Hand-over note after the visit to the toy maker

They want a radio-controlled sports car for children of eight and up that opens its canopy and doors on command and fires darts from a five-barrel drum. It is their main line for next winter, 100,000 a year, sold with a 27 MHz handset they already make. The handset is not our job.

What they need:
- Closed, it goes in a carton 400 x 210 x 140 mm inside. Open, it stays under 220 mm, to drive beneath a low chair.
- No more than 1.2 kg with cells.
- 9 V from ordinary AA cells (IEC LR6: up to 14.5 mm across, 49.2 to 50.5 mm long), which a child can't reach without a tool.
- At least 4 km/h on hard floors with fresh cells, over 5 mm door strips, and round in 1.8 m. It runs straight when the stick is let go, and parents can correct a drift.
- Open within 3 s. Then five darts, about 5 g together, one at a time, at most 1.5 s apart, each flying 1.5 m or more.
- No dart leaves with over 0.08 J, none is a small part under ISO 8124-1, and none can be fired into a closed car.
- Children will hold the canopy, twist the drum and force the doors. Nothing may break.
- It will hit skirting boards at full speed and drop off 100 mm steps.

Use is indoors and dry.

They mould plastics and assemble by hand. They have no two-colour moulding machine, and the assembly staff change every season, so nothing should need setting by feel.

The works cost, without handset and cells, should be 15 euros or less. They watch this more closely than anything else on the list.

---

### What the brief comes down to

Speed, door strips and weight size the drive. The 220 mm open height and the line of fire decide how the canopy moves. Forcing by children means that canopy, doors and drum each need a place to give way. At 100,000 a year and 15 euros, nearly every shape is moulded. Apart from bought parts, metal is kept for shafts, hub pins, springs, contacts and one motor clamp, which also holds the mass down.

### Six cells in one layer

Nine volts is six AA cells. They lie side by side across the car at 15.2 mm pitch, in a bay whose roof is 28.6 mm above the ground. Two layers of three would shorten the bay but lift its roof to about 44 mm, and the lift gearbox comes down to 29 mm there. One layer also keeps the weight low.

The bay's door has two hooks and one M3 screw in a brass insert. A washer on the screw's waist keeps it in the door.

### Getting the canopy out of the way

Sliding the canopy straight back fails: its tail lies flush with the rear deck, and further back the wing's struts, 74 mm apart, stand in its way. Hinged at the windscreen's foot, it would stand in front of the muzzles.

So two arms of 84 mm and two guide links of nearly the same length carry a frame. In 82 degrees the arms' tips move 92 mm back and 61 mm up, and the canopy's tail ends about 195 mm high, above the wing. Cams on the guide links push the halves apart by about 6 degrees each against a spring (3.4 mm of throw, 34 mm from each swivel). The same shaft draws the doors out about 12 degrees and tips the cannon, so one motor does the whole opening.

### Lifting, holding and giving way

Canopy, frame and arms, with the doors counted in as a reserve, are some 120 g, still to be weighed. At 81 mm of lever that is 0.12 x 9.81 x 0.081 = 0.095 N m. Tipping the cannon through 12 mm cranks should add about 0.01. A 130 motor through a worm and three spur stages, 1,633:1, gives 0.0007 x 1,633 x 0.28 = 0.32 N m. The worm's lead angle is 5.7 degrees, so the canopy should stay up without a brake.

A sprung face ratchet slips at about 0.4 N m, at the end stops or in a child's hand. The output pinion's teeth then carry 0.4 / 0.0126 = 32 N, or about 37 MPa. That is high for acetal in repeated use, so the two double gears behind the worm wheel are PA6-GF30.

A forced door snaps its ball along five seats in the door link.

### One striker for five barrels

A spring and latch in each barrel would mean five of everything. Instead, ramps on the drum draw one striker back 15 mm and drop it every 72 degrees. Its spring rises from 2.4 to 5.2 N, which stores 3.8 x 0.015 = 0.057 J. Even if all of it reached the dart, the energy limit would hold.

I expect 0.02 J in a 1.1 g dart, or 6 m/s. Fired level from 96 mm, that flies only 0.84 m. Tipped up 13 degrees, with the muzzle at 122 mm, it flies 2.0 m. The elevation is therefore needed for range.

Six 3:1 stages give 729:1 and 0.0005 x 729 x 0.55 = 0.20 N m. A shot should take about 0.13 N m with greased ramps, an estimate to be tested. A second ratchet slips by 0.29 N m if the drum is held or twisted.

Without a two-colour machine, the polypropylene shaft is moulded first and laid in a second tool for its soft TPE tip. The dart is 64 mm long, too long for the small-parts cylinder.

### Driving over a door strip

A rear wheel of 78 mm on a 5 mm strip has a lever of 19.1 mm. With 6 N on the rear axle that takes 0.115 N m. A 130 motor geared for the same speed would stall at 0.074. The larger 280 motor through 24.2:1 stalls at 0.0083 x 24.2 x 0.8 = 0.16 N m.

The axle is 5 mm hexagon bar in acetal bushes, so gear and wheels need no keys.

### Steering without a servo

A servo with feedback would cost more than anything else in the front end. A 130 motor and a 16:1 train that ends in a toothed sector push the tie bar to moulded stops at 20 degrees, and a hairpin spring brings it back. A dial in the floor shifts the spring's anchor to correct drift; an O-ring holds it by friction.

The motor's current is limited to 0.4 A, which gives 22 N mm at the sector. The spring takes 16 of that at full lock, so little is left for turning the tyres at a standstill.

### Knocks

The splitter has an apron ahead of the chassis' front wall, and four ribs back that wall. Two beams across the steering cover carry the kingpins' upper ends. With 100 N on one front tyre, 4 mm outside the stub, the 3 mm hub pin sees 400 / 2.65 = 151 MPa, which steel takes. The acetal kingpin is the weaker piece: the load is 14 mm from its axis and its bearings are 29 mm apart, so each holds 48 N. Under the stub a 4.8 mm shank would see 48 x 18 / 10.9 = 79 MPa and bend, since acetal yields at about 65 MPa. The shank is therefore 6 mm thick, which gives 48 x 18 / 21.2 = 41 MPa. But 0.39 J from 100 mm (0.4 kg in front), sprung by one tyre's 4.5 mm of rubber, peaks at 174 N, or 71 MPa: the shank must be thicker and its corner under the stub rounded.

### How the pieces are made

Shells are ABS, mostly with 2 mm walls; chassis and gearboxes have 1.6 mm. Doors, quarters, canopy halves, arms and side frames are mirrored pairs. Edges where cavity and core shut on each other lean 3.5 degrees. The nose needs a slide at the front for its lamp recesses and mesh.

Gears and pivoting links are mostly acetal. One double gear serves twice in the drive and once in the steering, which saves a tool. Tyres are moulded separately and stretched 2 percent over keyed rims. Contacts are stamped phosphor bronze, and hub pins are cold headed.

The main bought parts are four brushed motors, four switches, plugs, gear pins, ball studs and tapping screws.

### Leads

One board sits over the steering. Leads to the rear run in gutters beside the battery bay, under moulded fingers. Cells, motors, limit switches and cannon have different kinds of plug. A new worker can only swap two leads with the same job, which does no damage and shows in the final test. Swapped limit switches would let a shut car fire, so one needs another plug. The cannon's six wires cross near its pivot with slack.

A switch reports the open position, and the cannon's motor runs only while it is made.

### Putting it together

The main units go into the chassis from above: contacts, steering, board, rear drive, lift gearbox and cannon. The cannon's side frames come in from the sides. Canopy frame, arms, links and doors follow, then the shells. The canopy's swivel screws go in through holes in the floor. Wheels, cells and hatch come last. Gears sit on fixed centres, so no mesh is set by feel.

For service, four long screws from below release nose and bonnet.

### Check against the brief

- Carton: met, 359 x 186 x 123 mm in 400 x 210 x 140.
- Open height: met, about 195 mm of 220.
- Mass: estimated at 1.0 kg with cells; to be weighed.
- Supply and cell access: met, six AA cells behind a screwed door, with 15.2 mm of pitch for 14.5 and contacts for 49.2 to 50.5 mm.
- Speed: not shown. 9,500 rpm gives 5.8 km/h; if that is the no-load speed, running load leaves 4.4 for the 4 asked, before losses in diode and bridge. The loaded speed must be measured, and the pulsing raised if it falls short.
- Door strips: 7.6 mm clear at the lowest point, and the torque is there if the tyres' grip reaches 0.56; to be tested.
- Turning: about 1.45 m of 1.8 without tyre slip; to be tested.
- Straight running and trim: provided; to be tested.
- Opening: met on paper, 1.8 s, or 2.4 s at the motor's rated load, of 3 s.
- Shot interval: met on paper, about 0.8 s of 1.5.
- Range: 2.0 m calculated; to be tested.
- Dart energy and length: met, 0.057 J stored for 0.08 allowed, and 64 mm where the cylinder takes about 59 aslant. The tip alone would be a small part, so its hold on the shaft is to be tested.
- No firing when closed: the controller reads the open switch; to be tested with its program once the switch plugs differ.
- No setting by feel: met for gear centres and screwed pivots; the worm and the drive and steering pinions need a depth stop in the press, and the trim is set in the final test.
- Forcing and skirting boards: to be tested.
- Steps: missed on paper; landing on one front tyre puts its kingpin at 71 MPa, and acetal yields at about 65. It must be strengthened, then tested.
- 27 MHz handset: the board has an aerial, but the receiver isn't in the model yet; to be tested with theirs.
- Cost: not costed. Shared gears, brushed motors, one opening motor and one striker serve it. Whether they are enough must be worked out before any tool is ordered; if the sum passes 15 euros, the toy maker must hear of it first.

Weak spots still open: without grease on the ramps and striker, the drum's ratchet may slip instead of firing, so the dry torque must be measured and the striker spring softened to suit. A door forced past about 40 degrees lifts its link off the ball, and a finger must press it back; the toy maker must say whether that will do. The steering motor stalls at full lock; its heat at 0.4 A is to be measured. Nothing is sealed, which dry indoor use allows.

design.py (build123d, millimetres) builds the pieces and their assembly, and ends with product, the parts list, where each made piece names the folder of its shop programs. Part 1 of 4:

FILE: design.py
"""Radio-controlled sports car that opens its canopy and doors and fires darts from a five-barrel drum."""
import math
from functools import cache
from itertools import accumulate

from build123d import *

# X points to the tail; the origin is on the floor under the front axle. Handed pieces are drawn for the left (-Y) and mirrored.

CUT, KEEP = Mode.SUBTRACT, Mode.INTERSECT
DRAFT = 1  # degrees, on bosses, ribs and walls
SLOPE = math.tan(math.radians(DRAFT))
SKIN = 2  # wall of the body shells
WALL = 1.6  # wall of chassis and gearboxes
SEAM = 0.8  # between panels that move
CORNER, ROOT = WALL / 2, WALL / 4  # radii in inside corners, and at the roots of ribs
SHUT_OFF = math.tan(math.radians(3.5))  # lean of the edges on which a mould's halves shut
WHEELBASE, FRONT_TYRE, REAR_TYRE = 215, 68, 78
FRONT_Z, REAR_Z = FRONT_TYRE / 2, REAR_TYRE / 2
FRONT_FACE, REAR_FACE = 83, 93  # outer faces of the wheels from the middle

# ---------------------------------------------------------------- the skin
# Nose: side profiles (x, z) at each distance from the middle, from the chin over the wing to behind the wheel.
NOSE = {0: [(-83, 6), (-81, 34), (-75, 50), (-64, 63), (-49, 73.5), (-30, 81.5), (-8, 86), (22, 86.5), (56, 78), (80, 52), (86, 6)],
        33: [(-74.5, 6), (-71.5, 34), (-65, 49), (-55.5, 60.5), (-43.5, 70), (-27.5, 78), (-8, 83), (22, 84.5), (55, 77), (79, 52), (85, 6)],
        52: [(-63, 6), (-60.5, 34), (-55.5, 49), (-48.5, 60.5), (-38.5, 70), (-25, 77.5), (-6, 82), (21, 83.5), (54, 77), (76, 52), (82, 6)],
        68: [(-51, 6), (-49.5, 34), (-46.5, 49), (-41.5, 60), (-33.5, 69.5), (-22, 76.5), (-5, 81), (20, 81.5), (47, 73), (64, 51), (68, 6)],
        77: [(-43.5, 6), (-42, 34), (-40, 48), (-36, 59), (-29, 68), (-19, 75), (-4, 79.5), (16, 78.5), (36, 68), (48, 48), (51, 6)],
        83: [(-38.5, 6), (-37.3, 34), (-35.5, 46), (-31.5, 56), (-25, 65), (-16, 72), (-3, 76), (13, 73.5), (27, 63), (35, 46), (37, 6)]}
NOSE_SIDE, NOSE_FOOT, SKIRT_Z, ARCH_R = 80.7, 22, 19, 37
NOSE_EDGE = [(21, 6, 88), (23, -20, 87), (29, -46, 85), (40, -55, 81.5), (50, -61, 76), (57, -66, 66), (61, -69, 53), (62.5, -70, 36), (63.5, -71, 10)]
BONNET_STEP = 2.2
BONNET_EDGE = [(-95, 31.5), (-72, 32), (-46, 33.5), (-10, 36.5), (12, 40.5), (34, 48)]
GRILLE = (28.5, 25.5, 36.5)  # half width, bottom, top
INTAKE = [(-36.3, 23.6), (-37.8, 29), (-43, 34.2), (-53, 37.2), (-62, 38.5), (-66.5, 35.6), (-68.2, 29), (-68.2, 23.6)]  # from the front
MESH_PITCH, MESH_BAR, MESH_DEPTH = 3, 0.7, 0.7
RELIEF = 0.4  # depth of the intakes' surrounds, the doors' louvres and the pillars' line, and height of the skirts' facets
SKIRT = [(38, 10), (39, 33), (41.5, 43), (70, 39), (70, 10)]  # the facet behind the front wheel, from the side
TEXTURE, TEXTURE_DEPTH = (4.6, 1.8, 6), 0.2  # length, width and pitch of the bonnet's dimples
LAMP = [[(-36.2, 39.5), (-37, 47), (-39, 53.6)], [(-39, 53.6), (-52.5, 60.8), (-69.4, 68)], [(-70.3, 66.6), (-69.6, 58), (-68.3, 47)]]
LAMP_DEPTH, LAMP_GATE = 0.8, (-68, -37, 42)  # the lens has a flat at its inner tip, for the gate's vestige
# Cabin top: cross profiles (y, z) at each x.
CABIN_TOP = {12: [(0, 83), (22, 81.5), (44, 76.5), (78, 62)], 48: [(0, 99), (22, 96.5), (44, 89.5), (78, 69)],
             82: [(0, 106.5), (22, 104), (44, 95), (78, 71)], 125: [(0, 109.5), (22, 107), (44, 99), (78, 75)],
             170: [(0, 108), (22, 105.5), (44, 98.5), (78, 77)], 220: [(0, 102), (22, 100), (44, 94.5), (78, 77)],
             275: [(0, 91), (22, 89.5), (44, 85), (78, 70)]}
# Side glass, shoulder and door: lines (x, y, z) along the car, from the highest down.
GLASS = [[(15, -46, 115), (70, -39, 115), (115, -34, 115), (165, -30, 115), (220, -27, 115), (275, -26, 115)],
         [(15, -56, 85), (70, -53, 85), (115, -50.5, 85), (165, -49, 85), (220, -48, 85), (275, -47, 85)],
         [(15, -64, 55), (70, -62.5, 55), (115, -61.5, 55), (165, -60.5, 55), (220, -60, 55), (275, -59, 55)],
         [(15, -69, 25), (70, -68, 25), (115, -67, 25), (165, -66, 25), (220, -66, 25), (275, -65, 25)]]
SHOULDER = [[(55, -60, 29), (82, -56, 57), (110, -50, 75), (158, -37, 96), (210, -34, 99), (275, -33, 90)],
            [(57, -67, 26), (83, -63, 53), (110, -57.5, 70), (158, -48.5, 90), (210, -46, 94), (275, -45, 85)],
            [(59, -70.5, 23), (85, -67, 49), (111, -62.5, 64), (158, -56, 80), (210, -55, 87), (275, -54, 78)],
            [(64, -73, 15), (90, -70, 41), (115, -66, 54), (160, -60, 66), (210, -60, 73), (275, -59, 64)]]
DOOR_FACE = [[(55, -67.5, 115), (110, -60, 115), (160, -54.6, 115), (210, -53, 115), (275, -52.5, 115)],
             [(55, -70, 58), (110, -62.5, 58), (160, -57, 58), (210, -55.5, 58), (275, -55, 58)],
             [(55, -72, 8), (110, -65.5, 8), (160, -61, 8), (210, -59, 8), (275, -58, 8)]]
BELT = [(68, 36.5), (84, 48), (108, 62.5), (133, 72.5), (158.5, 79.5)]  # top of the door, from the side
FENDER_CUT = [(30, 83), (42, 81), (53, 76), (60.5, 66), (64, 53), (65.5, 36.5)]  # where the canopy follows the front wing
HORN = [(158.5, 79.5), (159.3, 86), (161.3, 91), (167, 94), (180, 97.5)]  # rear seam of the canopy, from the side
SCARF, SCARF_LINE = 30, ((-22, 104.3), (-46, 96))  # lean of the seam behind the canopy's tail, and the line (y, z) at which the tail's bevel begins
SCREEN_FOOT = [(23, 0), (25, -20), (31, -46), (41, -55), (51, -61)]  # front edge of the windscreen, from above
ROOF_FRONT = [(80.5, 0), (83, -14), (90, -27)]
ROOF_SIDE = [(90, -27), (115, -29.5), (140, -29), (162, -27.5), (186, -25)]
ROOF_END = 161
ROOF_BEVEL = 1  # under the roof's rear edge, which swings up past the deck
WINDOW = [[(57.5, 79), (80, 87), (111, 92), (132, 92.2), (147, 90.5)], [(147, 90.5), (113, 75), (91, 62), (75.5, 52.5)], [(75.5, 52.5), (74, 61), (69, 70), (57.5, 79)]]
WINDOW_DEPTH, WINDOW_LINE, PILLAR_X, PILLAR_R = 0.8, 1.3, 156, 10
PILLAR_LINE = [(38, -55), (58.5, -51.3), (86, -46.2), (118, -41), (PILLAR_X, -35)]  # between windscreen and side, from above
# Rear wings: (y, front, back, top) of each arch.
HUMP = [(-42, 174, 261, 90.5), (-58, 173.5, 262, 92), (-75, 172.8, 263, 95)]
FENDER = [(-65, 177, 259, 91), (-71, 172.8, 262.5, 96), (-78, 170.3, 264, 99), (-84, 169.8, 262.8, 97.5), (-88.5, 171, 260, 93.5), (-92, 174, 256, 88)]
FENDER_SIDE, WAIST_Z, REAR_ARCH = 89.3, 51, (41, 42.5, 42)  # lip; split of body and quarter; half width, height and centre of the opening
TAIL = [[(260, y, 20), (258.5, y, 60), (252, y, 84), (240, y, 98), (222, y, 112)] for y in (-66, 66)]
HINGE = (162, -67.5)
# Flare along the door: x, outer y, top and bottom of its face.
FLARE = [(108, -60, 37, 25), (128, -61.8, 47, 29), (147, -63.2, 53.5, 31), (164, -65.6, 56.5, 30), (180, -73, 56.5, 26)]
DOOR_FRONT, SILL_Z = 69, (15.5, 18.5)
LOUVRES, LOUVRE_ENDS = 4, (((122, 33), (131, 42)), ((141.5, 34), (147.5, 46.5)))  # on the flare: foot and head of their front and rear edge
SPLITTER = [(-91, 0), (-89.5, 17), (-85.5, 32), (-78, 48.5), (-68.5, 61.5), (-57, 73), (-46, 80.5), (-38, 84.5)]
SILL_LINE, SILL_SIZE = [(-73.6, 34), (-66.7, 46), (-59.2, 57), (-49, 70)], (2.8, 1.6)  # the ledge on the splitter, along the nose's foot
# Rear aerofoil: cross profiles (y, z) at each x.
WING = {195: [(0, 124), (28, 121), (50, 112), (64, 99), (70, 84)], 235: [(0, 122.5), (28, 119.5), (50, 111), (65, 99), (72, 82)],
        270: [(0, 114), (28, 112), (50, 105.5), (64, 95), (71, 78)]}
WING_FRONT, WING_BACK, WING_WALL = [(235.5, 0), (235, 27), (229, 48), (216, 62), (203, 69)], 261, 3
STRUT, SPAR = (243, 37, 93), (247, 54, 2)  # the spar under the aerofoil: x, half span and depth
# Rims: radius of the lip, width, and depth of the bolted ring.
FRONT_LIP, FRONT_WIDTH, FRONT_RING, REAR_LIP, REAR_WIDTH, REAR_RING, LUGS = 29.5, 22, 9, 32.7, 30, 15, 28

# ---------------------------------------------------------------- the inside
SCREW, PILOT, CLEAR, BOSS, FLANGE = 2.6, 2.08, 2.9, 5.4, 7  # tapping screws, their bosses, and the washer head of those on pivots
PIN, PIN_BORE, FINE_BORE = 2, 2.15, 2.1  # ISO 2338 gear pins, and the bores of the gears on them
HEX, HEX_BORE, OVER_HEX, SHAFT_TIP = 5, 5.06, 5.92, 4.6  # axle and lift shaft across flats, their sockets, a bore that turns on the corners, and their chamfered ends
JOURNAL, EYE, EYE_R = 5, 5.25, 4.4  # moulded pivots, and the eyes that turn on them
STUD, STUD_HEAD = 1.9, (4, 0.85)  # heat-staked studs
PLAY = 0.15  # end float of what turns under a screw's head
LEAD = 0.4  # lead-in on pivots, bores and sockets
CORE = math.tan(math.radians(0.6))  # draft of core pins
FLOOR_Z = 10
FLOOR_TOP, RIM_Z = FLOOR_Z + WALL, 20
FLOOR = [(-68, 20), (-52, 38), (153, 38), (166, 50.6), (254, 50.6), (254, 0)]
NOSE_POSTS, NOSE_SEAT = [(-47, 25, 53), (14, 33, 68)], 1.6  # x, y and top of the chassis posts
NOSE_GATE = (7, 0, 86.9)  # the bonnet is relieved over it
BODY_POSTS = [(193, 42, 76), (238, 20, 76)]
SPLITTER_SCREWS, BUMPER_SCREW, BUMPER_Z = [(-61, 13), (-53, 31.8)], (248, 30), 24
CRASH_RIBS, CRASH_END, APRON = [(FLOOR[0][0] + 1, y) for y in (4.5, SPLITTER_SCREWS[0][1])], -38, (2, 5)  # the splitter's apron bears on the chassis' front wall, which these ribs back
QUARTER_SCREWS, QUARTER_KEY, QUARTER_FOOT = [(171, 47), (183, 47)], (177, 3, 2.6), 2.8  # the key's x, width and depth; the foot's thickness
KNUCKLE_R, KNUCKLE_Z, HINGE_PIN = 5.3, (30, 35, 45.6, 50.6), 2.5  # the door's knuckle lies between the second and third heights
SILL_SCREW, SILL_SEAT, SILL_PAD, LEVER_PEG = (157.3, 23), -61.2, -58, (150.5, 22)
# Motors: can diameter, over flats, length, end cap, terminals, shaft's end, boss diameter and height.
MOTOR_130, MOTOR_280 = (20.1, 15.1, 25, 5, 3, 9, 6.1, 1.6), (24.2, 18.3, 30.8, 6, 3.5, 10, 8, 2)
# Gears: module, wheel teeth, pinion teeth, wheel width, pinion width. Pinions are shifted out and wheels in by SHIFT.
SPUR, LIFT_SPUR, WORM_WHEEL, FINE = (0.6, 32, 12, 3, 5.5), (0.6, 36, 10, 3, 5.5), (0.6, 30, 10, 3, 5.5), (0.5, 30, 10, 2.2, 6.5)
MOTOR_TEETH, AXLE_TEETH, SECTOR_TEETH, CLUTCH_TEETH = 10, 34, 60, 42
SHIFT, BACKLASH, STUB, PINION_STOP = 0.3, 0.12, 0.5, 4.2  # the cannon's pinion has a blind bore, and is pressed to its floor
GEAR_GATE, GATE_SUNK = 4.6, 0.7  # a double gear is fed on its back at this radius; depth of the pocket for a gate's vestige
BUSH, BUSH_L, BUSH_FLANGE, BUSH_FLANGE_T = 8, 5, 11.4, 1.2
# Battery bay: six AA cells (IEC LR6) lie across the car.
CELLS, CELL_D, CELL_L, CELL_PITCH, CELL_Z = 6, 14.3, 50.3, 15.2, 19.4
BAY_X, BAY_Y, BAY_TOP = 46, 28, 27
BAY_END, ROOF_TOP = BAY_X + CELLS * CELL_PITCH, BAY_TOP + WALL
CELL_X = [BAY_X + CELL_PITCH * (k + 0.5) for k in range(CELLS)]
HATCH_SCREW, HATCH_TABS, HATCH_SLIDE, INSERT = (144.5, 0), 14, 3, 4  # an M3 heat-set insert takes the hatch's screw
HATCH_CUP, HATCH_Z, CAPTIVE = 8.4, (11, 12.4, 17), (10, 4, 2.2)  # heights of the screw's seat, its cage and the insert; its length, thread and waist
RETAINER = (2.1, 5, 0.4)  # the washer on the screw's waist
STRIP, LEG_W, CONTACT_PEG, CONTACT_BACK, CONTACT_SPLIT, CONTACT_KNEE = 0.25, 7, 18, 15.6, 20.6, 24.9
CONTACT_BENDS, CONTACT_R, CONTACT_LEG, CONTACT_TIP = (96, 45), 0.9, 7.15, 2.5
CONTACT_FREE = 12  # degrees: free, the crests are 46.7 apart, so that leg and flange give 1.25 to 1.9 to cells of 49.2 to 50.5
FENCE_T, FENCE_H, FENCE_Y = 1.4, (1.7, 3.4), (4, 17)  # ribs that keep a coin or pin from bridging two contacts: low under the lift gearbox, high beside it
# Slide switch: body, lever and pins as sold.
POWER_SWITCH, POWER_L, POWER_W, POWER_H, POWER_LEVER, POWER_TRAVEL, POWER_PINS = (149, -16), 12.7, 6.9, 8, (4, 3, 4), 4, (-4.7, 0, 4.7)
POWER_SCREWS = [(POWER_SWITCH[0], POWER_SWITCH[1] + side * 5.8) for side in (-1, 1)]  # their washer heads hold the switch down
FINGERS, FINGER_W, FINGER_Y, FINGER_Z = (78, 126), 6, 32, 17.4  # keep the leads in the gutters; the front pair goes on outward as the doors' stops
# Rear drive
DRIVE_X = [WHEELBASE - d for d in accumulate(SPUR[0] / 2 * n for n in (AXLE_TEETH + SPUR[2], SPUR[1] + SPUR[2], SPUR[1] + MOTOR_TEETH))]  # second gear, first gear, motor
DRIVE_FACE, DRIVE_Y, TUBE_END = 6.8, (15, 10.5), 67  # motor's face; wheels of the second and first gear; end of the axle tube
TUBE_SCREW, TUBE_FLANGE = (8.8, 45), (17, 4)  # the axle tube's screws, from the axle and from the middle; each pair's flange tapers so far along the tube, with corners of that radius
DRIVE_EARS, EAR, EAR_T = [(158.3, -8), *((WHEELBASE + i * TUBE_SCREW[0], j * TUBE_SCREW[1]) for j in (-1, 1) for i in (-1, 1))], 6.4, 3
AXLE_END, REAR_HUB, FRONT_HUB, HUB_PIN_L = 78.6, 81, 78, 19.5  # the hub pin is pressed to the floor of its bore
STRETCH = 0.978  # a tyre's bore as moulded, over its rim's diameter
# Steering
LOCK, KINGPIN, KINGPIN_D, STEER_ARM, TIE_Z, TIE_T = 20, 58, 3.4, 16, 26, 2.4
SECTOR_X, SECTOR_Z, COVER_Z = -1, 30, 40
STEER_GEAR_X = SECTOR_X - SPUR[0] * (SECTOR_TEETH + SPUR[2]) / 2
STEER_MOTOR_X, STEER_GEAR_Z = STEER_GEAR_X - SPUR[0] * (SPUR[1] + MOTOR_TEETH) / 2, 37
SECTOR_LOCK = round(math.degrees(math.asin(STEER_ARM * math.sin(math.radians(LOCK)) / (STEER_ARM + SECTOR_X))), 1)
COVER_SCREWS, CLAMP_Y, TIE_REST, STUB_END, STUB_FLAT = [(-29, 23), (-1, 31.5), (24, 12)], 13.5, 30, 68, 2.5
BEAM_T, BEAM_Z, BEAM_APART = 2.2, (-5, 6), 9  # two beams across the cover carry the kingpins
TRIM_X, TRIM_THROW, TRIM, HAIRPIN = -9.4, 1.8, 35, (0.5, 3, 0.74, 1270, 17.5, 20.3)  # wire, coil radius, pitch, degrees wound, leg, height
HAIRPIN_FREE = 75  # degrees of preload: 12 N mm at the sector, and 16 at full lock
TRIM_RING, TRIM_Z = (7, 1), FLOOR_TOP + 1.4  # the O-ring whose friction keeps the trim, and the top of its seat
BOARD, BOARD_AT, BOARD_HOLE = (57, 53, 1.6), (7.5, 0, 48), (24.5, 22.5)
# JST plugs: ways, pitch, and the socket's length and depth. Only leads with the same job share a kind, so that a swap does no harm.
PLUGS = {"motor": (2, 2, 5.9, 4.5), "switch": (3, 2, 7.9, 4.5), "cannon": (6, 2, 13.9, 4.5), "battery": (2, 2.5, 7.5, 3.8)}
SOCKETS = {"battery": (-1, -22.5, "battery"), "drive": (7, -22.5, "motor"), "shut": (16, -22.5, "switch"), "lift": (23.5, -15.4, "motor"), "steer": (-24.5, 0, "motor"),
           "cannon": (-1, 22.5, "cannon"), "open": (16, 22.5, "switch")}  # on the board
CANNON_LEADS = ("gun", "home", "sight")  # the pairs in the cannon's plug, from its first pin
AERIAL = (-25, 15)
ACCESS = 7.6  # holes in the floor, and a notch in cover and board, through which the canopy's screws go in
# Lift: the arm and its guide link carry the frame, on which each half of the canopy swivels.
LIFT = 82
SHAFT, ARM_TIP, GUIDE_ROOT, GUIDE_TIP = (122, 46.5), (41, 69), (140, 60), (58, 80)
ARM_Y, ARM_T, CAM_T, CAM_THROW, CAM_ANGLE = 38, 3.5, 6, 3.4, -100
SWIVEL, SWIVEL_D, SWIVEL_Z, FRAME_T = (31.5, -7), 8, (78, 80, 86), 3  # the frame's underside, the floor of its socket and its mouth
SPRING_POST, SPRING_NECK, REST_POST = (45, -13, 89), (4.4, 1), (49, -29)
LEDGE = (165, 176, -23.5, -30.5)  # on the rear body: the canopy's tail comes down on it
LIFT_SPLIT, LIFT_SIDE, LIFT_FEET, FOOT_Z = -6, 14.8, [(80, 10.5), (101, 10.5)], 40
LIFT_STEP = LIFT_SPUR[0] * (LIFT_SPUR[1] + LIFT_SPUR[2]) / 2
THIRD = (SHAFT[0] - LIFT_SPUR[0] * (CLUTCH_TEETH + LIFT_SPUR[2]) / 2, SHAFT[1])
SECOND = (THIRD[0] - LIFT_STEP, SHAFT[1])
FIRST = (SECOND[0] - math.sqrt(LIFT_STEP ** 2 - 4 ** 2), SHAFT[1] - 4)
WORM_D, WORM_L = 6, 12
LIFT_MOTOR = (FIRST[0] - 11, FIRST[1] + (WORM_WHEEL[0] * WORM_WHEEL[1] + WORM_D) / 2)
LIFT_EARS = {(55, 42.4): 90, (83, 63): 270, (99.5, 31.9): 90, (140.4, SHAFT[1]): 180}  # place, and the way to the housing
CLUTCH_Y, CLUTCH_TRAVEL, CLUTCH_PLAY = (-3.8, 1, 4, 12.9), 1.4, 0.06  # faces of the gear, and the spring's seats on dog and carrier
RATCHETS, RATCHET_H, RATCHET_R, FLANK, JAWS, JAW_R = 18, 1, (5.2, 8.6), 50, 3, (6.2, 8.8)  # they slip at 12.6 N mm for each newton of spring, and the lift's jaws add a tenth
DOG_L = CLUTCH_Y[3] - CLUTCH_Y[1] - CLUTCH_TRAVEL
CRANK_R, CRANK_ANGLE, CRANK_Y, CRANK_HUB, LOBE, LINK_T = 12, 221, (20.2, 23.9), 7, 2, 2.4
BALL, BALL_OUT, DOOR_CRANK, DOOR_BOSS, DOOR_GIVE = 6, 5.8, (6.5, -116), 10, 4.5
BALL_KEY = (2, 2.5)  # the socket in a ball stud's head, for an ISO 2936 key or bit: across flats, and depth
DOOR_BALL = (SILL_SCREW[0], -(ARM_Y + ARM_T + BALL_OUT), 41)
SIDE_Y, SIDE_T, SIDE_RIB, SIDE_FEET, SIDE_FOOT_Z = 30.4, 2, 6.5, [(150, 36), (178, 36)], 22
# Cannon
DRUM_Z, BARRELS, BARREL_R, MUZZLE, DRUM_X, DRUM_R, STROKE = 84, 5, 12, 67, 110, 18, 15
DART, DART_L, DART_HEAD, DART_NECK = 4.5, 57, (6.6, 7), (5.4, 3)  # 64 over all, too long for the small-parts cylinder of ISO 8124-1
BORE, THROAT, PIPS = 5.2, 4.8, 6.5  # a dart's shaft lies free in the throat, and two pips on its soft tip grip in the muzzle
BULKHEAD, SPRING_END, STRIKER_D, STRIKER_END = (129, 131.6), 166, 3.6, 169
GEAR_WALLS = ((149.4, 151.5), (155.75, 157.95))  # the first bears the layshaft, and the second the drum's spindle
LAY_Z, FINE_STEP, DRUM_GEAR_W, GUN_PIN = DRUM_Z - FINE[0] * (FINE[1] + FINE[2]) / 2, sum(FINE[3:]) + PLAY, 6, 35
ARBOR_END, DRUM_SEAT, DRUM_CLUTCH, DRUM_SLIP = 103, 113, 124, 1.2  # along the drum's arbor: its end, the spring's seat, the ratchets, and how far they lift the drum
ARBOR_D, ARBOR_HEX, DRUM_GEAR_X, SPINDLE_X = 7.9, 6, BULKHEAD[1] + 0.3, GEAR_WALLS[1][1] - GUN_PIN
GUN_FACE, PIVOT, GUN_STUD, SIGHT = 168, (184, 93), (114, 78), (111, 23.4, 88)
GUN_EARS = {(137, 103.3): 270, (146, 61.3): 90, (182, 72): 90}
ROOF_SCREWS, ROOF_SEAT = [(124, 23.6), (150, 13.5)], 96
# Long-stroke limit switch 12.8 x 6.5 x 5.8: plunger off the middle, its top above the holes, the holes' pitch, and how far a cam presses it.
# It trips after 0.6 to 1 and ends at 2.1. Its tags, from the plunger's end: common, normally open, normally closed.
PLUNGER_X, PLUNGER_TOP, SWITCH_PITCH, SWITCH_T, PRESSED = -1.5, 7.2, 6.5, 5.8, 1.8


# ---------------------------------------------------------------- features
def fair(points, knots, steps):
    """Points at even steps on the spline through the given ones."""
    curve = Edge.make_spline(points, parameters=knots).geom_adaptor()
    return [Vector(curve.Value(knots[-1] * k / steps)) for k in range(steps + 1)]


def slab(rows, depth, inward, steps=28):
    """The solid behind the smooth face through rows of points, that face moved in by depth; it reaches along inward."""
    rows, inward = [[Vector(p) for p in row] for row in rows], Vector(inward)
    for _ in range(2):
        knots = [0, *accumulate(sum((row[k + 1] - row[k]).length for row in rows) / len(rows) for k in range(len(rows[0]) - 1))]
        rows = list(zip(*(fair(row, knots, steps) for row in rows)))

    def normal(i, j):
        along, across = rows[min(i + 1, steps)][j] - rows[max(i - 1, 0)][j], rows[i][min(j + 1, steps)] - rows[i][max(j - 1, 0)]
        return along.cross(across).normalized()

    depth *= math.copysign(1, normal(steps // 2, steps // 2).dot(inward))
    net = [[p + normal(i, j) * depth for j, p in enumerate(row)] for i, row in enumerate(rows)]
    return Solid.extrude(Face.make_surface_from_array_of_points(net, tol=0.02, min_deg=3, max_deg=5), inward)


def outline(*runs):
    """A closed face from points and from lists of points, which become splines; lines fill the gaps."""
    runs = [[Vector(p) for p in run] if isinstance(run, list) else [Vector(run)] for run in runs]
    edges = []
    for run, after in zip(runs, runs[1:] + runs[:1]):
        edges += [Edge.make_spline(run)] if len(run) > 1 else []
        edges += [Edge.make_line(run[-1], after[0])] if (run[-1] - after[0]).length > 1e-6 else []
    return Face(Wire(edges))


def from_above(face, z0=0, z1=140):
    return Solid.extrude(Pos(0, 0, z0) * face, (0, 0, z1 - z0))


def from_side(face, y0=-110, y1=110):
    return Solid.extrude(Pos(0, y0, 0) * Plane.XZ.location * face, (0, y1 - y0, 0))


def from_front(face, x0=-110, x1=-20):
    return Solid.extrude(Pos(x0, 0, 0) * Plane.YZ.location * face, (x1 - x0, 0, 0))


def box(x0, x1, y0, y1, z0, z1):
    return Solid.make_box(abs(x1 - x0), abs(y1 - y0), abs(z1 - z0), Plane((min(x0, x1), min(y0, y1), min(z0, z1))))


def other(shape):
    """The shape on the other side of the car."""
    return shape.mirror(Plane.XZ)


def mirrored(piece, plane):
    with BuildPart() as part:
        add(mirror(piece, about=plane, mode=Mode.PRIVATE))
    return part.part


def both(half):
    """A cross profile (y, z) continued over the middle."""
    return [(-y, z) for y, z in half[:0:-1]] + half


def across(half):
    """A plan line (x, y) continued over the middle."""
    return [(x, -y) for x, y in half[:0:-1]] + half


def paired(x, y, *rest):
    return [(x, -y, *rest), (x, y, *rest)]


def moved(points, du, dv):
    return [(u + du, v + dv) for u, v in points]


def rod(x, y, z0, z1, d):
    return Solid.make_cylinder(d / 2, abs(z1 - z0), Plane((x, y, min(z0, z1))))


def cone(x, y, z0, z1, d, slope=SLOPE):
    """A drafted boss or core: d across at its tip z1, wider toward z0."""
    return Solid.make_cone(d / 2 + slope * abs(z1 - z0), d / 2, abs(z1 - z0), Plane((x, y, z0), z_dir=(0, 0, z1 - z0)))


def spike(x, y, z0, z1, d, slope=CORE):
    """A drafted pivot, d across behind the lead-in at its tip z1."""
    knee = z1 - math.copysign(LEAD, z1 - z0)
    return cone(x, y, z0, knee, d, slope) + cone(x, y, knee, z1, d - LEAD, 0.5)


def mouth(x, y, z, way, d):
    """The lead-in of a bore that opens at z and runs on along way."""
    return cone(x, y, z, z + way * (LEAD + 0.1), d - 0.2, 1)


def pad(face, z0, z1, draft=DRAFT):
    """A face at z0 drawn to z1, narrowing by the draft."""
    face = Pos(0, 0, z0) * face
    face = face if face.normal_at().Z * (z1 - z0) > 0 else -face
    return Solid.extrude_taper(face, (0, 0, z1 - z0), draft) if draft else Solid.extrude(face, (0, 0, z1 - z0))


def block(x0, x1, y0, y1, z0, z1, slope=SLOPE):
    """A drafted block or rib with the given sides at z0."""
    (x0, x1), (y0, y1) = sorted((x0, x1)), sorted((y0, y1))
    ring = lambda z, e: Wire.make_polygon([(x0 + e, y0 + e, z), (x1 - e, y0 + e, z), (x1 - e, y1 - e, z), (x0 + e, y1 - e, z)])
    return Solid.make_loft([ring(z0, 0), ring(z1, slope * abs(z1 - z0))], ruled=True)


def edges_at(shape, z):
    """The edges that lie level at that height."""
    return shape.edges().filter_by(lambda edge: all(abs((edge @ t).Z - z) < 1e-4 for t in (0, 0.3, 1)))


def eased(solid, radius, z=0):
    """The solid with all its edges rounded but those at the height z, where it stands or is open."""
    return solid.solid().fillet(radius, solid.edges() - edges_at(solid, z)) if radius else solid


def rooted(feature, z, way=1, radius=ROOT):
    """A boss or rib that stands on the face at z toward way, with a fillet round its root; its foot lies in the wall."""
    low, high, level = feature.bounding_box().min, feature.bounding_box().max, z - way * 0.02
    face = box(low.X - 3, high.X + 3, low.Y - 3, high.Y + 3, level, level - way * 0.4)
    whole = (feature + face).solid()
    root = max(whole.faces().filter_by(Plane.XY).filter_by_position(Axis.Z, level - 1e-3, level + 1e-3), key=lambda side: side.outer_wire().length).inner_wires()[0]
    return whole.fillet(radius, root.edges()) - face + feature


def strap(*circles):
    """The face inside a band stretched round circles (x, y, r), given anticlockwise."""
    ways = []
    for (x0, y0, r0), (x1, y1, r1) in zip(circles, circles[1:] + circles[:1]):
        ways.append(math.atan2(y1 - y0, x1 - x0) - math.acos((r0 - r1) / math.hypot(x1 - x0, y1 - y0)))
    rim = lambda c, a: Vector(c[0] + c[2] * math.cos(a), c[1] + c[2] * math.sin(a))
    edges = []
    for k, circle in enumerate(circles):
        a, b = ways[k - 1], ways[k]
        edges += [Edge.make_three_point_arc(rim(circle, a), rim(circle, a + (b - a) % math.tau / 2), rim(circle, b)),
                  Edge.make_line(rim(circle, b), rim(circles[(k + 1) % len(circles)], b))]
    return Face(Wire(edges))


def polar(r, degrees, centre=(0, 0)):
    return centre[0] + r * math.cos(math.radians(degrees)), centre[1] + r * math.sin(math.radians(degrees))


def hexagon(flats, turn=0):
    return outline(*[polar(flats / math.sqrt(3), turn + 60 * k) for k in range(6)])


def sideways(y=0):
    """The frame of what is drawn from the left side: its x and y are the car's x and z, and its z points out of the left side."""
    return Pos(0, y, 0) * Plane.XZ.location


def athwart(at, y, way, angle=0):
    """The place of what is drawn about Z on an axis across the car at (x, z): its Z along way * Y, its X turned up by angle."""
    u, v = polar(1, angle)
    return Plane((at[0], y, at[1]), x_dir=(u, 0, v), z_dir=(0, way, 0)).location


def lengthways(x, y, z, way, angle=0):
    """The same on an axis along the car; angle is taken from +Y upward."""
    return Plane((x, y, z), x_dir=(0, *polar(1, angle)), z_dir=(way, 0, 0)).location


def upright(x, y, z, way=1, angle=0):
    """The same on an upright axis."""
    return Plane((x, y, z), x_dir=(*polar(1, angle), 0), z_dir=(0, 0, way)).location


def hole(x, y, z0, z1, d):
    """A cored hole, d across at its mouth z0."""
    return cone(x, y, z0, z1, d - 2 * CORE * abs(z1 - z0), CORE)


def stud(x, y, z0, z1, staked):
    """A stud through a 2 mm hole from z0 to z1: as moulded, or with its end melted down to a head."""
    way, neck = math.copysign(1, z1 - z0), STUD - 2 * CORE * abs(z1 - z0)
    tail = STUD_HEAD[1] * (STUD_HEAD[0] / neck) ** 2
    end = rod(x, y, z1, z1 + way * STUD_HEAD[1], STUD_HEAD[0]) if staked else rod(x, y, z1, z1 + way * tail, neck)
    return cone(x, y, z0, z1, neck, CORE) + end


def waisted(x, y, z0, z1, d):
    """A bore cored from both ends, d across in the middle."""
    return cone(x, y, z0, (z0 + z1) / 2, d, CORE) + cone(x, y, z1, (z0 + z1) / 2, d, CORE)


def socket(z0, z1, turn=0, x=0, y=0):
    """A hexagon hole that is a slip fit on the 5 mm bar at z1, with a lead-in at z0."""
    wide = HEX_BORE + 2 * CORE * abs(z1 - z0)
    return pad(Pos(x, y) * hexagon(wide, turn), z0, z1, 0.6) + socket_mouth(z0, z1 - z0, wide, turn, x, y)


def socket_mouth(z, way, flats=HEX_BORE, turn=0, x=0, y=0):
    return pad(Pos(x, y) * hexagon(flats + 1.5 * LEAD, turn), z, z + math.copysign(LEAD + 0.2, way), 35)


def turned(*profile):
    """The profile (r, z) revolved about Z."""
    return Solid.revolve(Plane.XZ.location * outline(*profile), 360, Axis.Z)


def notch(x0, x1, y, half, up, down):
    """A way through an end wall on both sides of the parting z = 0; its sides lean for the mould to shut on them."""
    return block(x0, x1, y - half, y + half, 0, up, SHUT_OFF) + block(x0, x1, y - half, y + half, 0, -down, SHUT_OFF)


def cove(u, v, way_u, way_v):
    """The section of a fillet in the inside corner at (u, v), which opens those ways; it reaches into both walls."""
    at = lambda a, b: (u + way_u * a, v + way_v * b)
    return outline(at(-0.3, -0.3), at(CORNER, -0.3), at(CORNER, CORNER), at(-0.3, CORNER)) - Pos(*at(CORNER - 0.03, CORNER - 0.03)) * Face(Wire.make_circle(CORNER))


def trough(x0, x1, y, r, corner=0):
    """A round room along X on both sides of the parting z = 0, with drafted ends, whose corners have that radius."""
    room = Solid.make_cylinder(r, x1 - x0, Plane((x0, y, 0), x_dir=(0, 1, 0), z_dir=(1, 0, 0)))
    if r <= 3.2:
        return room
    upper, lower = (eased(room & block(x0 + 0.001, x1 - 0.001, y - r - 2, y + r + 2, 0, way * (r + 1)), corner) for way in (1, -1))
    return upper + lower


def pocket(x0, x1, y0, y1, up, down, corner=0):
    """A square room on both sides of the parting z = 0, whose corners have that radius."""
    return eased(block(x0, x1, y0, y1, 0, up), corner) + eased(block(x0, x1, y0, y1, 0, -down), corner)


def lug(x, y, z, width, root, tip):
    """A foot that stands out along Z from root to tip, with an open slot for a screw along Y at z; its underside is at y."""
    way = math.copysign(1, tip - root)
    slot = strap((x, z, CLEAR / 2), (x, tip + way * 2, CLEAR / 2 + 0.15))
    return block(x - width / 2, x + width / 2, y - 0.04, y + 2.1, root, tip, CORE) - Solid.extrude(Pos(0, y + 3, 0) * Plane.XZ.location * slot, (0, -4, 0))


def teeth(module, count, shift, keep=None):
    """Involute teeth, 20 degrees, with one tooth on +X; keep: only so many to each side, as a sector."""
    pitch, pressure = module * count / 2, math.radians(20)
    base, tip, root = pitch * math.cos(pressure), pitch + module * (1 + shift), pitch - module * (1.25 - shift)
    involute = lambda r: math.tan(math.acos(base / r)) - math.acos(base / r)
    half = lambda r: math.degrees((module * (math.pi / 2 + 2 * shift * math.tan(pressure)) - BACKLASH / 2) / (2 * pitch) + involute(pitch) - involute(max(r, base)))
    start, edges, feet = max(base, root), [], []
    for k in range(count) if keep is None else range(-keep, keep + 1):
        at = lambda r, side: Vector(*polar(r, 360 * k / count + side * half(r)))
        for side in (-1, 1):
            edges.append(Edge.make_three_point_arc(at(start, side), at((start + tip) / 2, side), at(tip, side)))
            edges += [Edge.make_line(at(root, side), at(start, side))] if start > root else []
        edges.append(Edge.make_line(at(tip, -1), at(tip, 1)))
        feet += [at(root, -1), at(root, 1)]
    feet += feet[:1] if keep is None else [Vector()]
    edges += [Edge.make_line(a, b) for a, b in zip(feet[1::2], feet[2::2])]
    edges += [] if keep is None else [Edge.make_line(Vector(), feet[0])]
    return Face(Wire(edges))


def meshed(phase, count, mate, toward):
    """The angle of a tooth on a gear of mate teeth that lies in the direction toward from one of count teeth with a tooth at phase."""
    return toward + 180 + 180 / mate + (toward - phase) * count / mate


def bearing_of(a, b):
    return math.degrees(math.atan2(b[1] - a[1], b[0] - a[0]))


# ---------------------------------------------------------------- the bodies that the shells are cut from
def between_sides(half_width, foot):
    """All between two drafted side faces, above the height foot."""
    top = half_width - 130 * SLOPE * 1.2
    return from_front(outline((-half_width, foot), (half_width, foot), (top, foot + 130), (-top, foot + 130)), -120, 300)


def lipped(inside):
    """The room under a wing, rounded where the wing meets the lip of its wheel arch."""
    creases = inside.edges().filter_by(lambda edge: edge.geom_type != GeomType.LINE and all(abs((edge @ t).Y) > NOSE_SIDE - 3 * SKIN for t in (0, 0.5, 1)))
    return inside.solid().fillet(SKIN / 2, creases)


def arch(x, half, high, z):
    """A wheel opening from the side: half an ellipse on drafted legs."""
    bow = [(x - half * math.cos(a), z + high * math.sin(a)) for a in (math.radians(d) for d in range(4, 177, 4))]
    foot = bow[-1][0] - x + (bow[-1][1] + 5) * SHUT_OFF
    return outline(bow, (x + foot, -5), (x - foot, -5))


@cache
def nose_body(depth):
    rows = [[(x, y, z) for x, z in NOSE[abs(y)]] for y in sorted({s * y for y in NOSE for s in (-1, 1)})]
    return slab(rows, depth, (0, 0, -200), 44) & between_sides(NOSE_SIDE - depth, 12 - depth)


@cache
def nose_keep():
    """What lies ahead of the nose's rear edge, cut on a slant that is nearly square to the skin."""
    view = Plane((0, 0, 0), z_dir=(-0.2, -0.6, 0.75))
    flat = lambda points: [tuple(view.to_local_coords(Vector(p)))[:2] for p in points]
    face = view.location * outline(flat(NOSE_EDGE), *flat([(64, -90, -20), (-130, -130, -20), (-130, 60, 130), (19, 60, 130)]))
    half = Solid.extrude(face.translate(view.z_dir * -120), view.z_dir * 280) & box(-120, 120, -100, 0, 0, 120)
    return half + other(half)


@cache
def cabin_top(depth):
    return slab([[(x, y, z) for y, z in both(half)] for x, half in CABIN_TOP.items()], depth, (0, 0, -200))


@cache
def cabin_side(depth):
    return slab(GLASS, depth, (0, 90, 0), 20), slab(SHOULDER, depth, (0, 90, 0))


@cache
def door_face(depth):
    return slab(DOOR_FACE, depth, (0, 90, 0), 12)


@cache
def cabin_body(depth):
    """The left half of windscreen, side glass and shoulder."""
    glass, shoulder = (s & box(18, 272, -90, 1 + depth, 27, 114) for s in cabin_side(depth))
    cabin = (glass & cabin_top(depth)).solid()
    pillar = max(cabin.edges().filter_by(lambda edge: edge.center().Y < -20 and edge.length > 200), key=lambda edge: edge.center().Z)
    return cabin.fillet(PILLAR_R - depth, [pillar]) + (shoulder & cabin_top(depth + 0.05))


@cache
def flare_body(depth):
    sections = [Wire.make_polygon([(x, y + depth, top - depth * 0.8), (x, y - 0.7 + depth, bottom + depth * 0.3), (x, y + 14 + depth, bottom - 36 + depth * 0.3),
                                   (x, y + 30, bottom - 36 + depth * 0.3), (x, y + 30, top + 7 - depth * 1.2)]) for x, y, top, bottom in FLARE]
    return Solid.make_loft(sections)


def fender_slab(arches, depth):
    def bow(y, front, back, top):
        x, half = (front + back) / 2, (back - front) / 2
        crown = [(x - half * math.cos(a), y, 46 + (top - 46) * math.sin(a)) for a in (math.radians(d) for d in range(18, 163, 24))]
        return [(front - 1.6, y, 22), (front - 0.4, y, 42), *crown, (back + 0.4, y, 42), (back + 1.6, y, 22)]
    return slab([bow(*a) for a in arches], depth, (0, 0, -200), 32)


@cache
def rear_body(depth):
    """The left half of deck, flank, flare and rear wing."""
    room = box(150, 280, -100, 0, 28 - depth, 125)
    deck = (cabin_body(depth) + box(230, 270, -70, -45, 27, 72)) & door_face(depth) & slab(TAIL, depth, (-200, 0, -8), 16) & room
    hump = fender_slab(HUMP, depth) & from_front(outline((-72.5, 28 - depth), (-44 - depth, 28 - depth), (-46 - depth, 125), (-72.5, 125)), 150, 280)
    fender = fender_slab(FENDER, depth) & between_sides(FENDER_SIDE - depth, 28 - depth) & box(150, 280, -100, -68, 0, 125)
    return deck + hump + (lipped(fender) if depth == SKIN else fender) + (flare_body(depth) & box(150, 177, -100, -50, 45, 125))


@cache
def wing_body(depth):
    return slab([[(x, y, z) for y, z in both(half)] for x, half in WING.items()], depth, (0, 0, -100))


# ---------------------------------------------------------------- body shells
def dimples(body, cells, view, depth):
    """Flat-floored pockets in the skin of body: cells are faces on the plane view, and are cut along its normal."""
    skin, tools = max(body.faces(), key=lambda face: face.area * (face.center().Z > 30)), []
    for cell in cells:
        cell = view.location * cell
        spot, normal = max(skin.find_intersection_points(Axis(cell.center(), view.z_dir)), key=lambda hit: hit[0].dot(view.z_dir))
        normal *= math.copysign(1, normal.dot(view.z_dir))
        floor = [v - view.z_dir * ((v - spot).dot(normal) + depth) / normal.dot(view.z_dir) for v in (edge @ 0 for edge in cell.outer_wire().order_edges())]
        tools.append(Solid.extrude(Face(Wire.make_polygon(floor)), view.z_dir * 5))
    return tools


AHEAD = Plane((0, 0, 0), x_dir=(0, -1, 0), z_dir=(-1, 0, 0))  # seen from the front, with x to the car's left


def mesh_cells(corners):
    """The diamonds of a grille inside an outline (y, z) on the left half."""
    region, high = outline(*[(-y, z) for y, z in corners]), (MESH_PITCH - MESH_BAR) / 2
    edge, wide = region.bounding_box(), high * 4 / 3
    spots = [(i * MESH_PITCH / 1.5, j * MESH_PITCH / 2) for i in range(int(edge.min.X / MESH_PITCH * 1.5), int(edge.max.X / MESH_PITCH * 1.5) + 2)
             for j in range(int(edge.min.Y / MESH_PITCH * 2), int(edge.max.Y / MESH_PITCH * 2) + 2) if (i + j) % 2]
    cells = [outline((y - wide, z), (y, z - high), (y + wide, z), (y, z + high)) & region for y, z in spots]
    return [cell.faces()[0] for cell in cells if cell and cell.area > 0.8]


def grille_corners(inner):
    return [(-GRILLE[0], GRILLE[1]), (inner, GRILLE[1]), (inner, GRILLE[2]), (-GRILLE[0], GRILLE[2])]


def lamp_face(play=0):
    face = outline(*LAMP)
    return face.scale(1 - play / 10, about=face.center()) if play else face


def nose_under():
    """The wheel arches and all below the nose's lower edge."""
    return from_side(arch(0, ARCH_R, ARCH_R, FRONT_Z)) + from_side(outline((-120, -5), (120, -5), (120, SKIRT_Z - 8), (55, SKIRT_Z), (30, NOSE_FOOT), (-120, NOSE_FOOT)))


def nose_behind():
    """What lies behind the skirts, whose inner edges lean for the mould to shut on them."""
    x, z = NOSE_EDGE[-1][0] - 0.3, SKIRT_Z - 1.5
    return from_side(outline((x, z), (x - 60 * SHUT_OFF, z + 60), (120, z + 60), (120, z)))


def nose_cups(wall):
    """Pockets for the bonnet's bosses."""
    return [cone(x, -y, 95, z + NOSE_SEAT - wall, BOSS + 0.3 + 2 * wall) for x, y, z in NOSE_POSTS]


def make_nose():
    with BuildPart() as nose:
        add(nose_body(0) & box(-120, 120, -100, 0, 0, 120))
        add(nose_body(-RELIEF) & from_side(outline(*SKIRT), -100, -60))
        add(lipped(nose_body(SKIN)), mode=CUT)
        add(nose_under(), mode=CUT)
        add([cup & nose_body(SKIN / 2) for cup in nose_cups(NOSE_SEAT)])
        add(nose_cups(0) + [rod(x, -y, z - 1, z + 3, CLEAR) for x, y, z in NOSE_POSTS], mode=CUT)
        add(nose_keep(), mode=KEEP)
        add(nose_behind(), mode=CUT)
        add(from_front(lamp_face()) - nose_body(LAMP_DEPTH), mode=CUT)
        add(from_front(Face(outline(*INTAKE).outer_wire().offset_2d(MESH_BAR, kind=Kind.INTERSECTION))) - nose_body(RELIEF), mode=CUT)
        mirror(about=Plane.XZ)
        mesh = dimples(nose_body(0), mesh_cells(INTAKE), AHEAD, RELIEF + MESH_DEPTH) + dimples(nose_body(0), mesh_cells(grille_corners(-0.3)), AHEAD, MESH_DEPTH)
        add(mesh + [other(cell) for cell in mesh], mode=CUT)
    return nose.part


@cache
def make_headlamp():
    with BuildPart() as lens:
        add(from_front(lamp_face(0.15)) & nose_body(-0.4))
        add(nose_body(LAMP_DEPTH - 0.03), mode=CUT)
        add(box(-120, 0, LAMP_GATE[1], 0, 0, 90), mode=CUT)
    return lens.part


def make_right_headlamp():
    return mirrored(make_headlamp(), Plane.XZ)


def bonnet_plan():
    """The bonnet from above; its sides lean out for draft."""
    half = Solid.extrude(Pos(0, 0, NOSE_FOOT) * outline(BONNET_EDGE, (BONNET_EDGE[-1][0], -5), (BONNET_EDGE[0][0], -5)), (0, 2, 80)) & box(-120, 120, 0, 90, 0, 120)
    return half + other(half)


def bonnet_texture():
    """Staggered rows of shallow dimples: up the front they are drawn forward by the slide, and on top upward."""
    long, short, pitch = TEXTURE
    def rows(places, half_width):
        return [(place, y) for k, place in enumerate(places) for i in range(-9, 10) if abs(y := (i + k % 2 / 2) * pitch) < half_width(place) - long / 2 - 1.2]
    brick = lambda u, v, du, dv: outline((u - du, v - dv), (u + du, v - dv), (u + du, v + dv), (u - du, v + dv))
    front = [brick(y, z, long / 2, short * 0.4) for z, y in rows([39.5 + 3.4 * k - 0.04 * k * k for k in range(9)], lambda z: 32.5)]
    front += [brick(y, (NOSE_FOOT + GRILLE[1]) / 2, long / 2, short * 0.3) for _, y in rows([0], lambda z: 34)]  # the grille's frame
    front += [brick(side * (GRILLE[0] + 1.6), GRILLE[1] + 1.5 + 3 * k, short * 0.45, short * 0.4) for side in (-1, 1) for k in range(4)]
    top = [brick(x, y, short * 0.45, long / 2) for x, y in rows([-55 + 3.2 * k + 0.022 * k * k for k in range(-2, 22)], lambda x: 33.5 + max(x + 46, 0) ** 1.5 / 60)
           if x > y * y / 125 - 62.5 and all(math.hypot(x - px, abs(y) - py) > 2 for px, py, _ in NOSE_POSTS)]
    return dimples(nose_body(-BONNET_STEP), front, AHEAD, TEXTURE_DEPTH) + dimples(nose_body(-BONNET_STEP), top, Plane.XY, TEXTURE_DEPTH)


def make_bonnet():
    with BuildPart() as bonnet:
        add(nose_body(-BONNET_STEP) & bonnet_plan())
        add(nose_body(-0.15), mode=CUT)
        add(nose_keep(), mode=KEEP)
        add(from_front(outline(*grille_corners(GRILLE[0]))), mode=CUT)
        posts = [post for x, y, z in NOSE_POSTS for post in paired(x, y, z + NOSE_SEAT)]
        add([cone(x, y, 95, z, BOSS) & nose_body(-1) for x, y, z in posts])
        add([hole(x, y, z, 95, PILOT) & nose_body(0.2) for x, y, z in posts], mode=CUT)
        add(bonnet_texture(), mode=CUT)
        add(cone(*NOSE_GATE[:2], 85, NOSE_GATE[2] + GATE_SUNK, 4.5), mode=CUT)
    return bonnet.part


def make_splitter():
    bead = across([(x + 1.8 * (1 - y / 130), y - y / 50) for x, y in SPLITTER[:-1]] + [(-36.7, 83.4)])
    back = [(-38, 80), (-41, 76), (-43, 70), (-43, 47), (-50, 38), (-50, 30), (-56, 26)]
    plan = outline(across(SPLITTER), *back, *[(x, -y) for x, y in back[::-1]])
    wall = paired(*FLOOR[0])
    wall = [(FLOOR[1][0], -FLOOR[1][1]), *wall, FLOOR[1]]
    sill = pad(outline(SILL_LINE, moved(SILL_LINE, -SILL_SIZE[0], 0)[::-1]), NOSE_FOOT, NOSE_FOOT + SILL_SIZE[1], 0)
    with BuildPart() as splitter:
        add(pad(plan, RIM_Z, NOSE_FOOT + 1, 0))
        add(pad(outline(bead, (0, 83), (0, -83)), NOSE_FOOT, NOSE_FOOT + 2, 0), mode=CUT)  # leaves a bead round the edge
        add([sill, other(sill)])  # under the intakes
        add(pad(outline(*wall, *[(x - APRON[0] * (1 + (abs(y) > FLOOR[0][1]) / 2), y) for x, y in wall[::-1]]), RIM_Z, RIM_Z - APRON[1]))
        fillet([edge for edge in edges_at(splitter.part, RIM_Z) if edge.is_interior and edge.length > 10 and edge.distance_to(Face(Wire.make_polygon([(x, y, RIM_Z) for x, y in wall]))) > 1], CORNER)
        add([rod(x, y, RIM_Z, 30, CLEAR) for screw in SPLITTER_SCREWS for x, y in paired(*screw)], mode=CUT)
    return splitter.part


def canopy_under():
    """All below the canopy's lower edge, from the side."""
    return from_side(outline((0, 10), (0, 80), FENDER_CUT, BELT, HORN, (210, 101), (210, 10)))

def scarf(gap=0):
    """All behind the bevel under the canopy's tail, moved back by gap. The tail slides back until the links' play is taken up, and rides up this slope."""
    (y0, z0), (y1, z1), x, rise = *SCARF_LINE, ROOF_SIDE[-1][0] + gap, 2 * SKIN
    run = rise * math.tan(math.radians(SCARF))
    return Solid.extrude(sideways(y0) * outline((x - run, z0 - rise), (x + run, z0 - rise), (x + run, z0 + rise)), (0, y1 - y0, z1 - z0))


def window_line():
    """The V-groove round the side window."""
    skin, tools = max(cabin_side(0)[0].faces().filter_by(lambda face: face.normal_at().Y < -0.5), key=lambda face: face.area), []
    for run, depth in zip(WINDOW, (WINDOW_DEPTH - 0.1, WINDOW_DEPTH, WINDOW_DEPTH - 0.2)):
        line, sections = Edge.make_spline([Vector(x, 0, z) for x, z in run]), []
        for k in range(9):
            along = line % (k / 8)
            spot, normal = skin.find_intersection_points(Axis(line @ (k / 8) + along * (k - 4) / 10, (0, -1, 0)))[0]
            normal *= math.copysign(1, -normal.Y)
            aside = normal.cross(along).normalized() * WINDOW_LINE
            sections.append(Wire.make_polygon([spot - normal * depth, spot + normal * WINDOW_DEPTH + aside, spot + normal * WINDOW_DEPTH - aside]))
        tools.append(Solid.make_loft(sections))
    return tools


@cache
def make_canopy():
    seam = SEAM / 2
    front = [(x - SEAM * 0.8, y - SEAM * 0.2) for x, y in ROOF_FRONT]
    side = [front[-1], *moved(ROOF_SIDE[1:], 0, -SEAM * 0.8)]
    plan = outline([(SCREEN_FOOT[0][0], -1.2), *SCREEN_FOOT[1:]], (SCREEN_FOOT[-1][0], -90), (side[-1][0], -90), side[::-1], [*front[:0:-1], (front[0][0], -seam)], (SWIVEL[0], -seam))
    rib_x = GUIDE_TIP[0] - EYE_R
    with BuildPart() as canopy:
        add(cabin_body(0))
        add(cabin_body(SKIN), mode=CUT)
        add(from_above(plan), mode=KEEP)
        add(canopy_under(), mode=CUT)
        add(scarf(), mode=CUT)
        for groove in window_line():
            add(groove, mode=CUT)
        add(block(PILLAR_X - 0.7, PILLAR_X + 0.7, -70, -20, 120, 70, CORE) - cabin_body(WINDOW_DEPTH), mode=CUT)
        add(from_above(outline(moved(PILLAR_LINE, 0, RELIEF), moved(PILLAR_LINE, 0, -RELIEF)[::-1]), 70) - cabin_body(RELIEF), mode=CUT)
        (x, y), (low, floor, top) = SWIVEL, SWIVEL_Z
        inside = [spike(x, y, 100, floor + 0.03, SWIVEL_D - 0.05), spike(x, y, floor + 1, low - PLAY, JOURNAL - 0.05),
                  block(x, x + 9, y - 0.8, y + 0.8, 100, top + 0.6, CORE), block(x - 0.8, x + 0.8, y, y - 11, 100, top + 0.6, CORE),  # gussets
                  cone(*SPRING_POST[:2], 100, SPRING_POST[2] + SPRING_NECK[1], BOSS + 0.4), cone(*SPRING_POST[:2], 100, SPRING_POST[2], SPRING_NECK[0]),
                  cone(*REST_POST, 100, low + FRAME_T + 0.03, 2.8), block(rib_x - 2.1, rib_x + 0.12, -ARM_Y - 0.2, -ARM_Y - 9.5, 92, GUIDE_TIP[1] - 5, CORE)]  # the rib is pushed by the cam
        add([feature & cabin_top(SKIN / 2) for feature in inside])
        add([hole(x, y, low - PLAY, 89.5, PILOT), hole(*SPRING_POST, SPRING_POST[2] + 6.5, PILOT)], mode=CUT)
    return canopy.part


def make_right_canopy():
    return mirrored(make_canopy(), Plane.XZ)


def make_roof():
    plan = outline(across(ROOF_FRONT), ROOF_SIDE, [(x, -y) for x, y in ROOF_SIDE[::-1]])
    with BuildPart() as roof:
        add(cabin_top(0) & from_above(plan, 90) & box(0, ROOF_END, -50, 50, 0, 140))
        add(cabin_top(SKIN), mode=CUT)
        chamfer(roof.edges().group_by(Axis.X)[-1].filter_by(lambda edge: edge.length > 2 * SKIN).sort_by(Axis.Z)[0], ROOF_BEVEL)
        for x, y in ROOF_SCREWS:
            for side in (-1, 1):
                add((cone(x, side * y, 115, ROOF_SEAT, BOSS) & cabin_top(SKIN / 2)) - (hole(x, side * y, ROOF_SEAT, 115, PILOT) & cabin_top(SKIN - 0.4)))
    return roof.part


def door_outline(gap=0):
    """The door from the side, grown by gap at its top, rear and foot."""
    top = moved(BELT, 0.4, -SEAM + gap)
    return outline([(DOOR_FRONT, top[0][1]), *top[1:-1], (top[-1][0] - 0.6 + gap, top[-1][1])], (HINGE[0] - 1.2 + gap, 57), (HINGE[0] - 0.3 + gap, 54),
                   (HINGE[0] - 0.3 + gap, SILL_Z[1] - gap), (DOOR_FRONT, SILL_Z[0] - gap))


def louvres():
    front, rear = (Edge.make_line(*ends) for ends in LOUVRE_ENDS)
    slots = [[(k + part) / LOUVRES for part in (0.15, 0.85)] for k in range(LOUVRES)]
    return [from_side(outline(*(tuple(point) for point in (front @ low, rear @ low, rear @ high, front @ high))), -80, -55) - flare_body(RELIEF) for low, high in slots]


@cache
def make_door():
    low, high = KNUCKLE_Z[1] + 0.12, KNUCKLE_Z[2] - 0.12
    x, y = HINGE
    with BuildPart() as door:
        add((door_face(0) + flare_body(0)) & from_side(door_outline(), -100, -45))
        add(door_face(SKIN) + flare_body(SKIN), mode=CUT)
        seat = strap((*SILL_SCREW, 5.8), (LEVER_PEG[0] - 1, LEVER_PEG[1] + 1, 3), (LEVER_PEG[0] - 1, 12, 3), (SILL_SCREW[0], 12, 5.8))
        add(sideways() * pad(seat, 68, -SILL_PAD) & (door_face(1) + flare_body(1)) & from_side(door_outline(-0.1)))  # seat of the lever
        add(sideways() * pad(strap((*SILL_SCREW, 4.3), (SILL_SCREW[0], 12, 4.5), (SILL_SCREW[0] + 11, 12, 4.5)), 70, -SILL_SEAT), mode=CUT)  # the recess runs out through the door's corner
        add([sideways() * rod(*SILL_SCREW, 50, 70, CLEAR), sideways() * rod(*LEVER_PEG, 50, 1.2 - SILL_PAD, 2.1)], mode=CUT)
        add([sideways() * block(x - KNUCKLE_R - 0.5, x + 9, z0, z1, 76, 52, CORE) for z0, z1 in ((KNUCKLE_Z[0] - 0.5, low + 0.2), (high - 0.2, KNUCKLE_Z[3] + 0.5))], mode=CUT)
        add(pad(strap((x, y, KNUCKLE_R), (x - 6, y + 3.6, 1)), low, high, 0) & sideways() * block(x - 12, x + 9, low, high, 61, 75, CORE))
        add(hole(x, y, low, high, HINGE_PIN + 0.3), mode=CUT)
        add(from_side(outline(moved(BELT, 2.2, -3.4), moved(BELT, 2.6, -4.2)[::-1])) - door_face(0.5), mode=CUT)  # line under the ledge
        add(Pos(137, -67.6, 61.5) * Solid.make_sphere(9.2), mode=CUT)  # finger dimple
        add(louvres(), mode=CUT)
    return door.part


def make_right_door():
    return mirrored(make_door(), Plane.XZ)


def body_under():
    """The rear wheel arch, the door's opening and all below the rear body's lower edge."""
    seam = HINGE[0] - 0.3 + SEAM
    corner = [(seam + 3 * SHUT_OFF, WAIST_Z), (seam, WAIST_Z + 3), (100, WAIST_Z + 3)]
    return (from_side(arch(WHEELBASE, *REAR_ARCH), -110, -79) + from_side(door_outline(SEAM), -110, 0)
            + from_side(outline((100, -5), (290, -5), (290, 31), (235, 31), (WHEELBASE, WAIST_Z), *corner), -110, 0))


def horn_opening():
    """Where the tail of the canopy lies."""
    horn = from_side(outline((140, 70), (HORN[0][0] + SEAM - 0.3, 70), moved(HORN, SEAM * 2.2, -SEAM / 2), (200, 100.3), (200, 125), (140, 125)), -110, 0)
    beside = from_above(outline(ROOF_SIDE, (ROOF_SIDE[-1][0] + SKIN, ROOF_SIDE[-1][1]), (ROOF_SIDE[-1][0] + SKIN, -110), (ROOF_SIDE[0][0], -110)))
    return (horn & beside) - scarf(SEAM)


def under_ledge():
    return block(*LEDGE, 110, 20)


def make_rear_body():
    x, y, z = STRUT
    with BuildPart() as body:
        add(rear_body(0))
        add(rear_body(SKIN), mode=CUT)
        add(body_under(), mode=CUT)
        add(horn_opening(), mode=CUT)
        add(box(100, ROOF_END + 1.5, -32, 0, 90, 125), mode=CUT)
        add((under_ledge() & cabin_top(SKIN / 2)) - cabin_top(2 * SKIN) - (horn_opening() - cabin_top(SKIN + PLAY)))
        for px, py, pz in BODY_POSTS:
            add((cone(px, -py, 110, pz, BOSS) & cabin_body(WINDOW_DEPTH)) - (hole(px, -py, pz, 110, PILOT) & cabin_top(SKIN + 1.5)))
        add(cone(x, -y, z + 3, z - 3.5, BOSS + 3) & cabin_top(SKIN / 2))  # seat of the wing's strut
        add([cone(x, -y, z + 9, z - 1, BOSS + 0.3), rod(x, -y, z - 6, z, CLEAR)], mode=CUT)
        mirror(about=Plane.XZ)
    return body.part


def quarter_body(depth):
    fender = fender_slab(FENDER, depth) & between_sides(FENDER_SIDE - depth, 15) & box(150, 185 + depth, -100, -68, 0, 60 + depth)
    return fender + (flare_body(depth) & box(150 - depth, 178 + depth, -100, -50 + depth, 15 - depth, 60 + depth))


def leaning(z0, z1, rise0, rise1):
    """A layer across the quarter whose faces rise to the tail by so many drafts."""
    x, run = sum(QUARTER_X) / 2, 20 * CORE
    return from_side(outline((x - 20, z0 - rise0 * run), (x + 20, z0 + rise0 * run), (x + 20, z1 + rise1 * run), (x - 20, z1 - rise1 * run)))


QUARTER_X = (HINGE[0] + 0.5, 174.3)


def hinge_bore():
    return rod(*HINGE, 0, KNUCKLE_Z[3] - 1.2, HINGE_PIN - 0.02)


def quarter_holes():
    return [rod(x, -y, RIM_Z - 1, RIM_Z + QUARTER_FOOT + 0.1, CLEAR) for x, y in QUARTER_SCREWS]
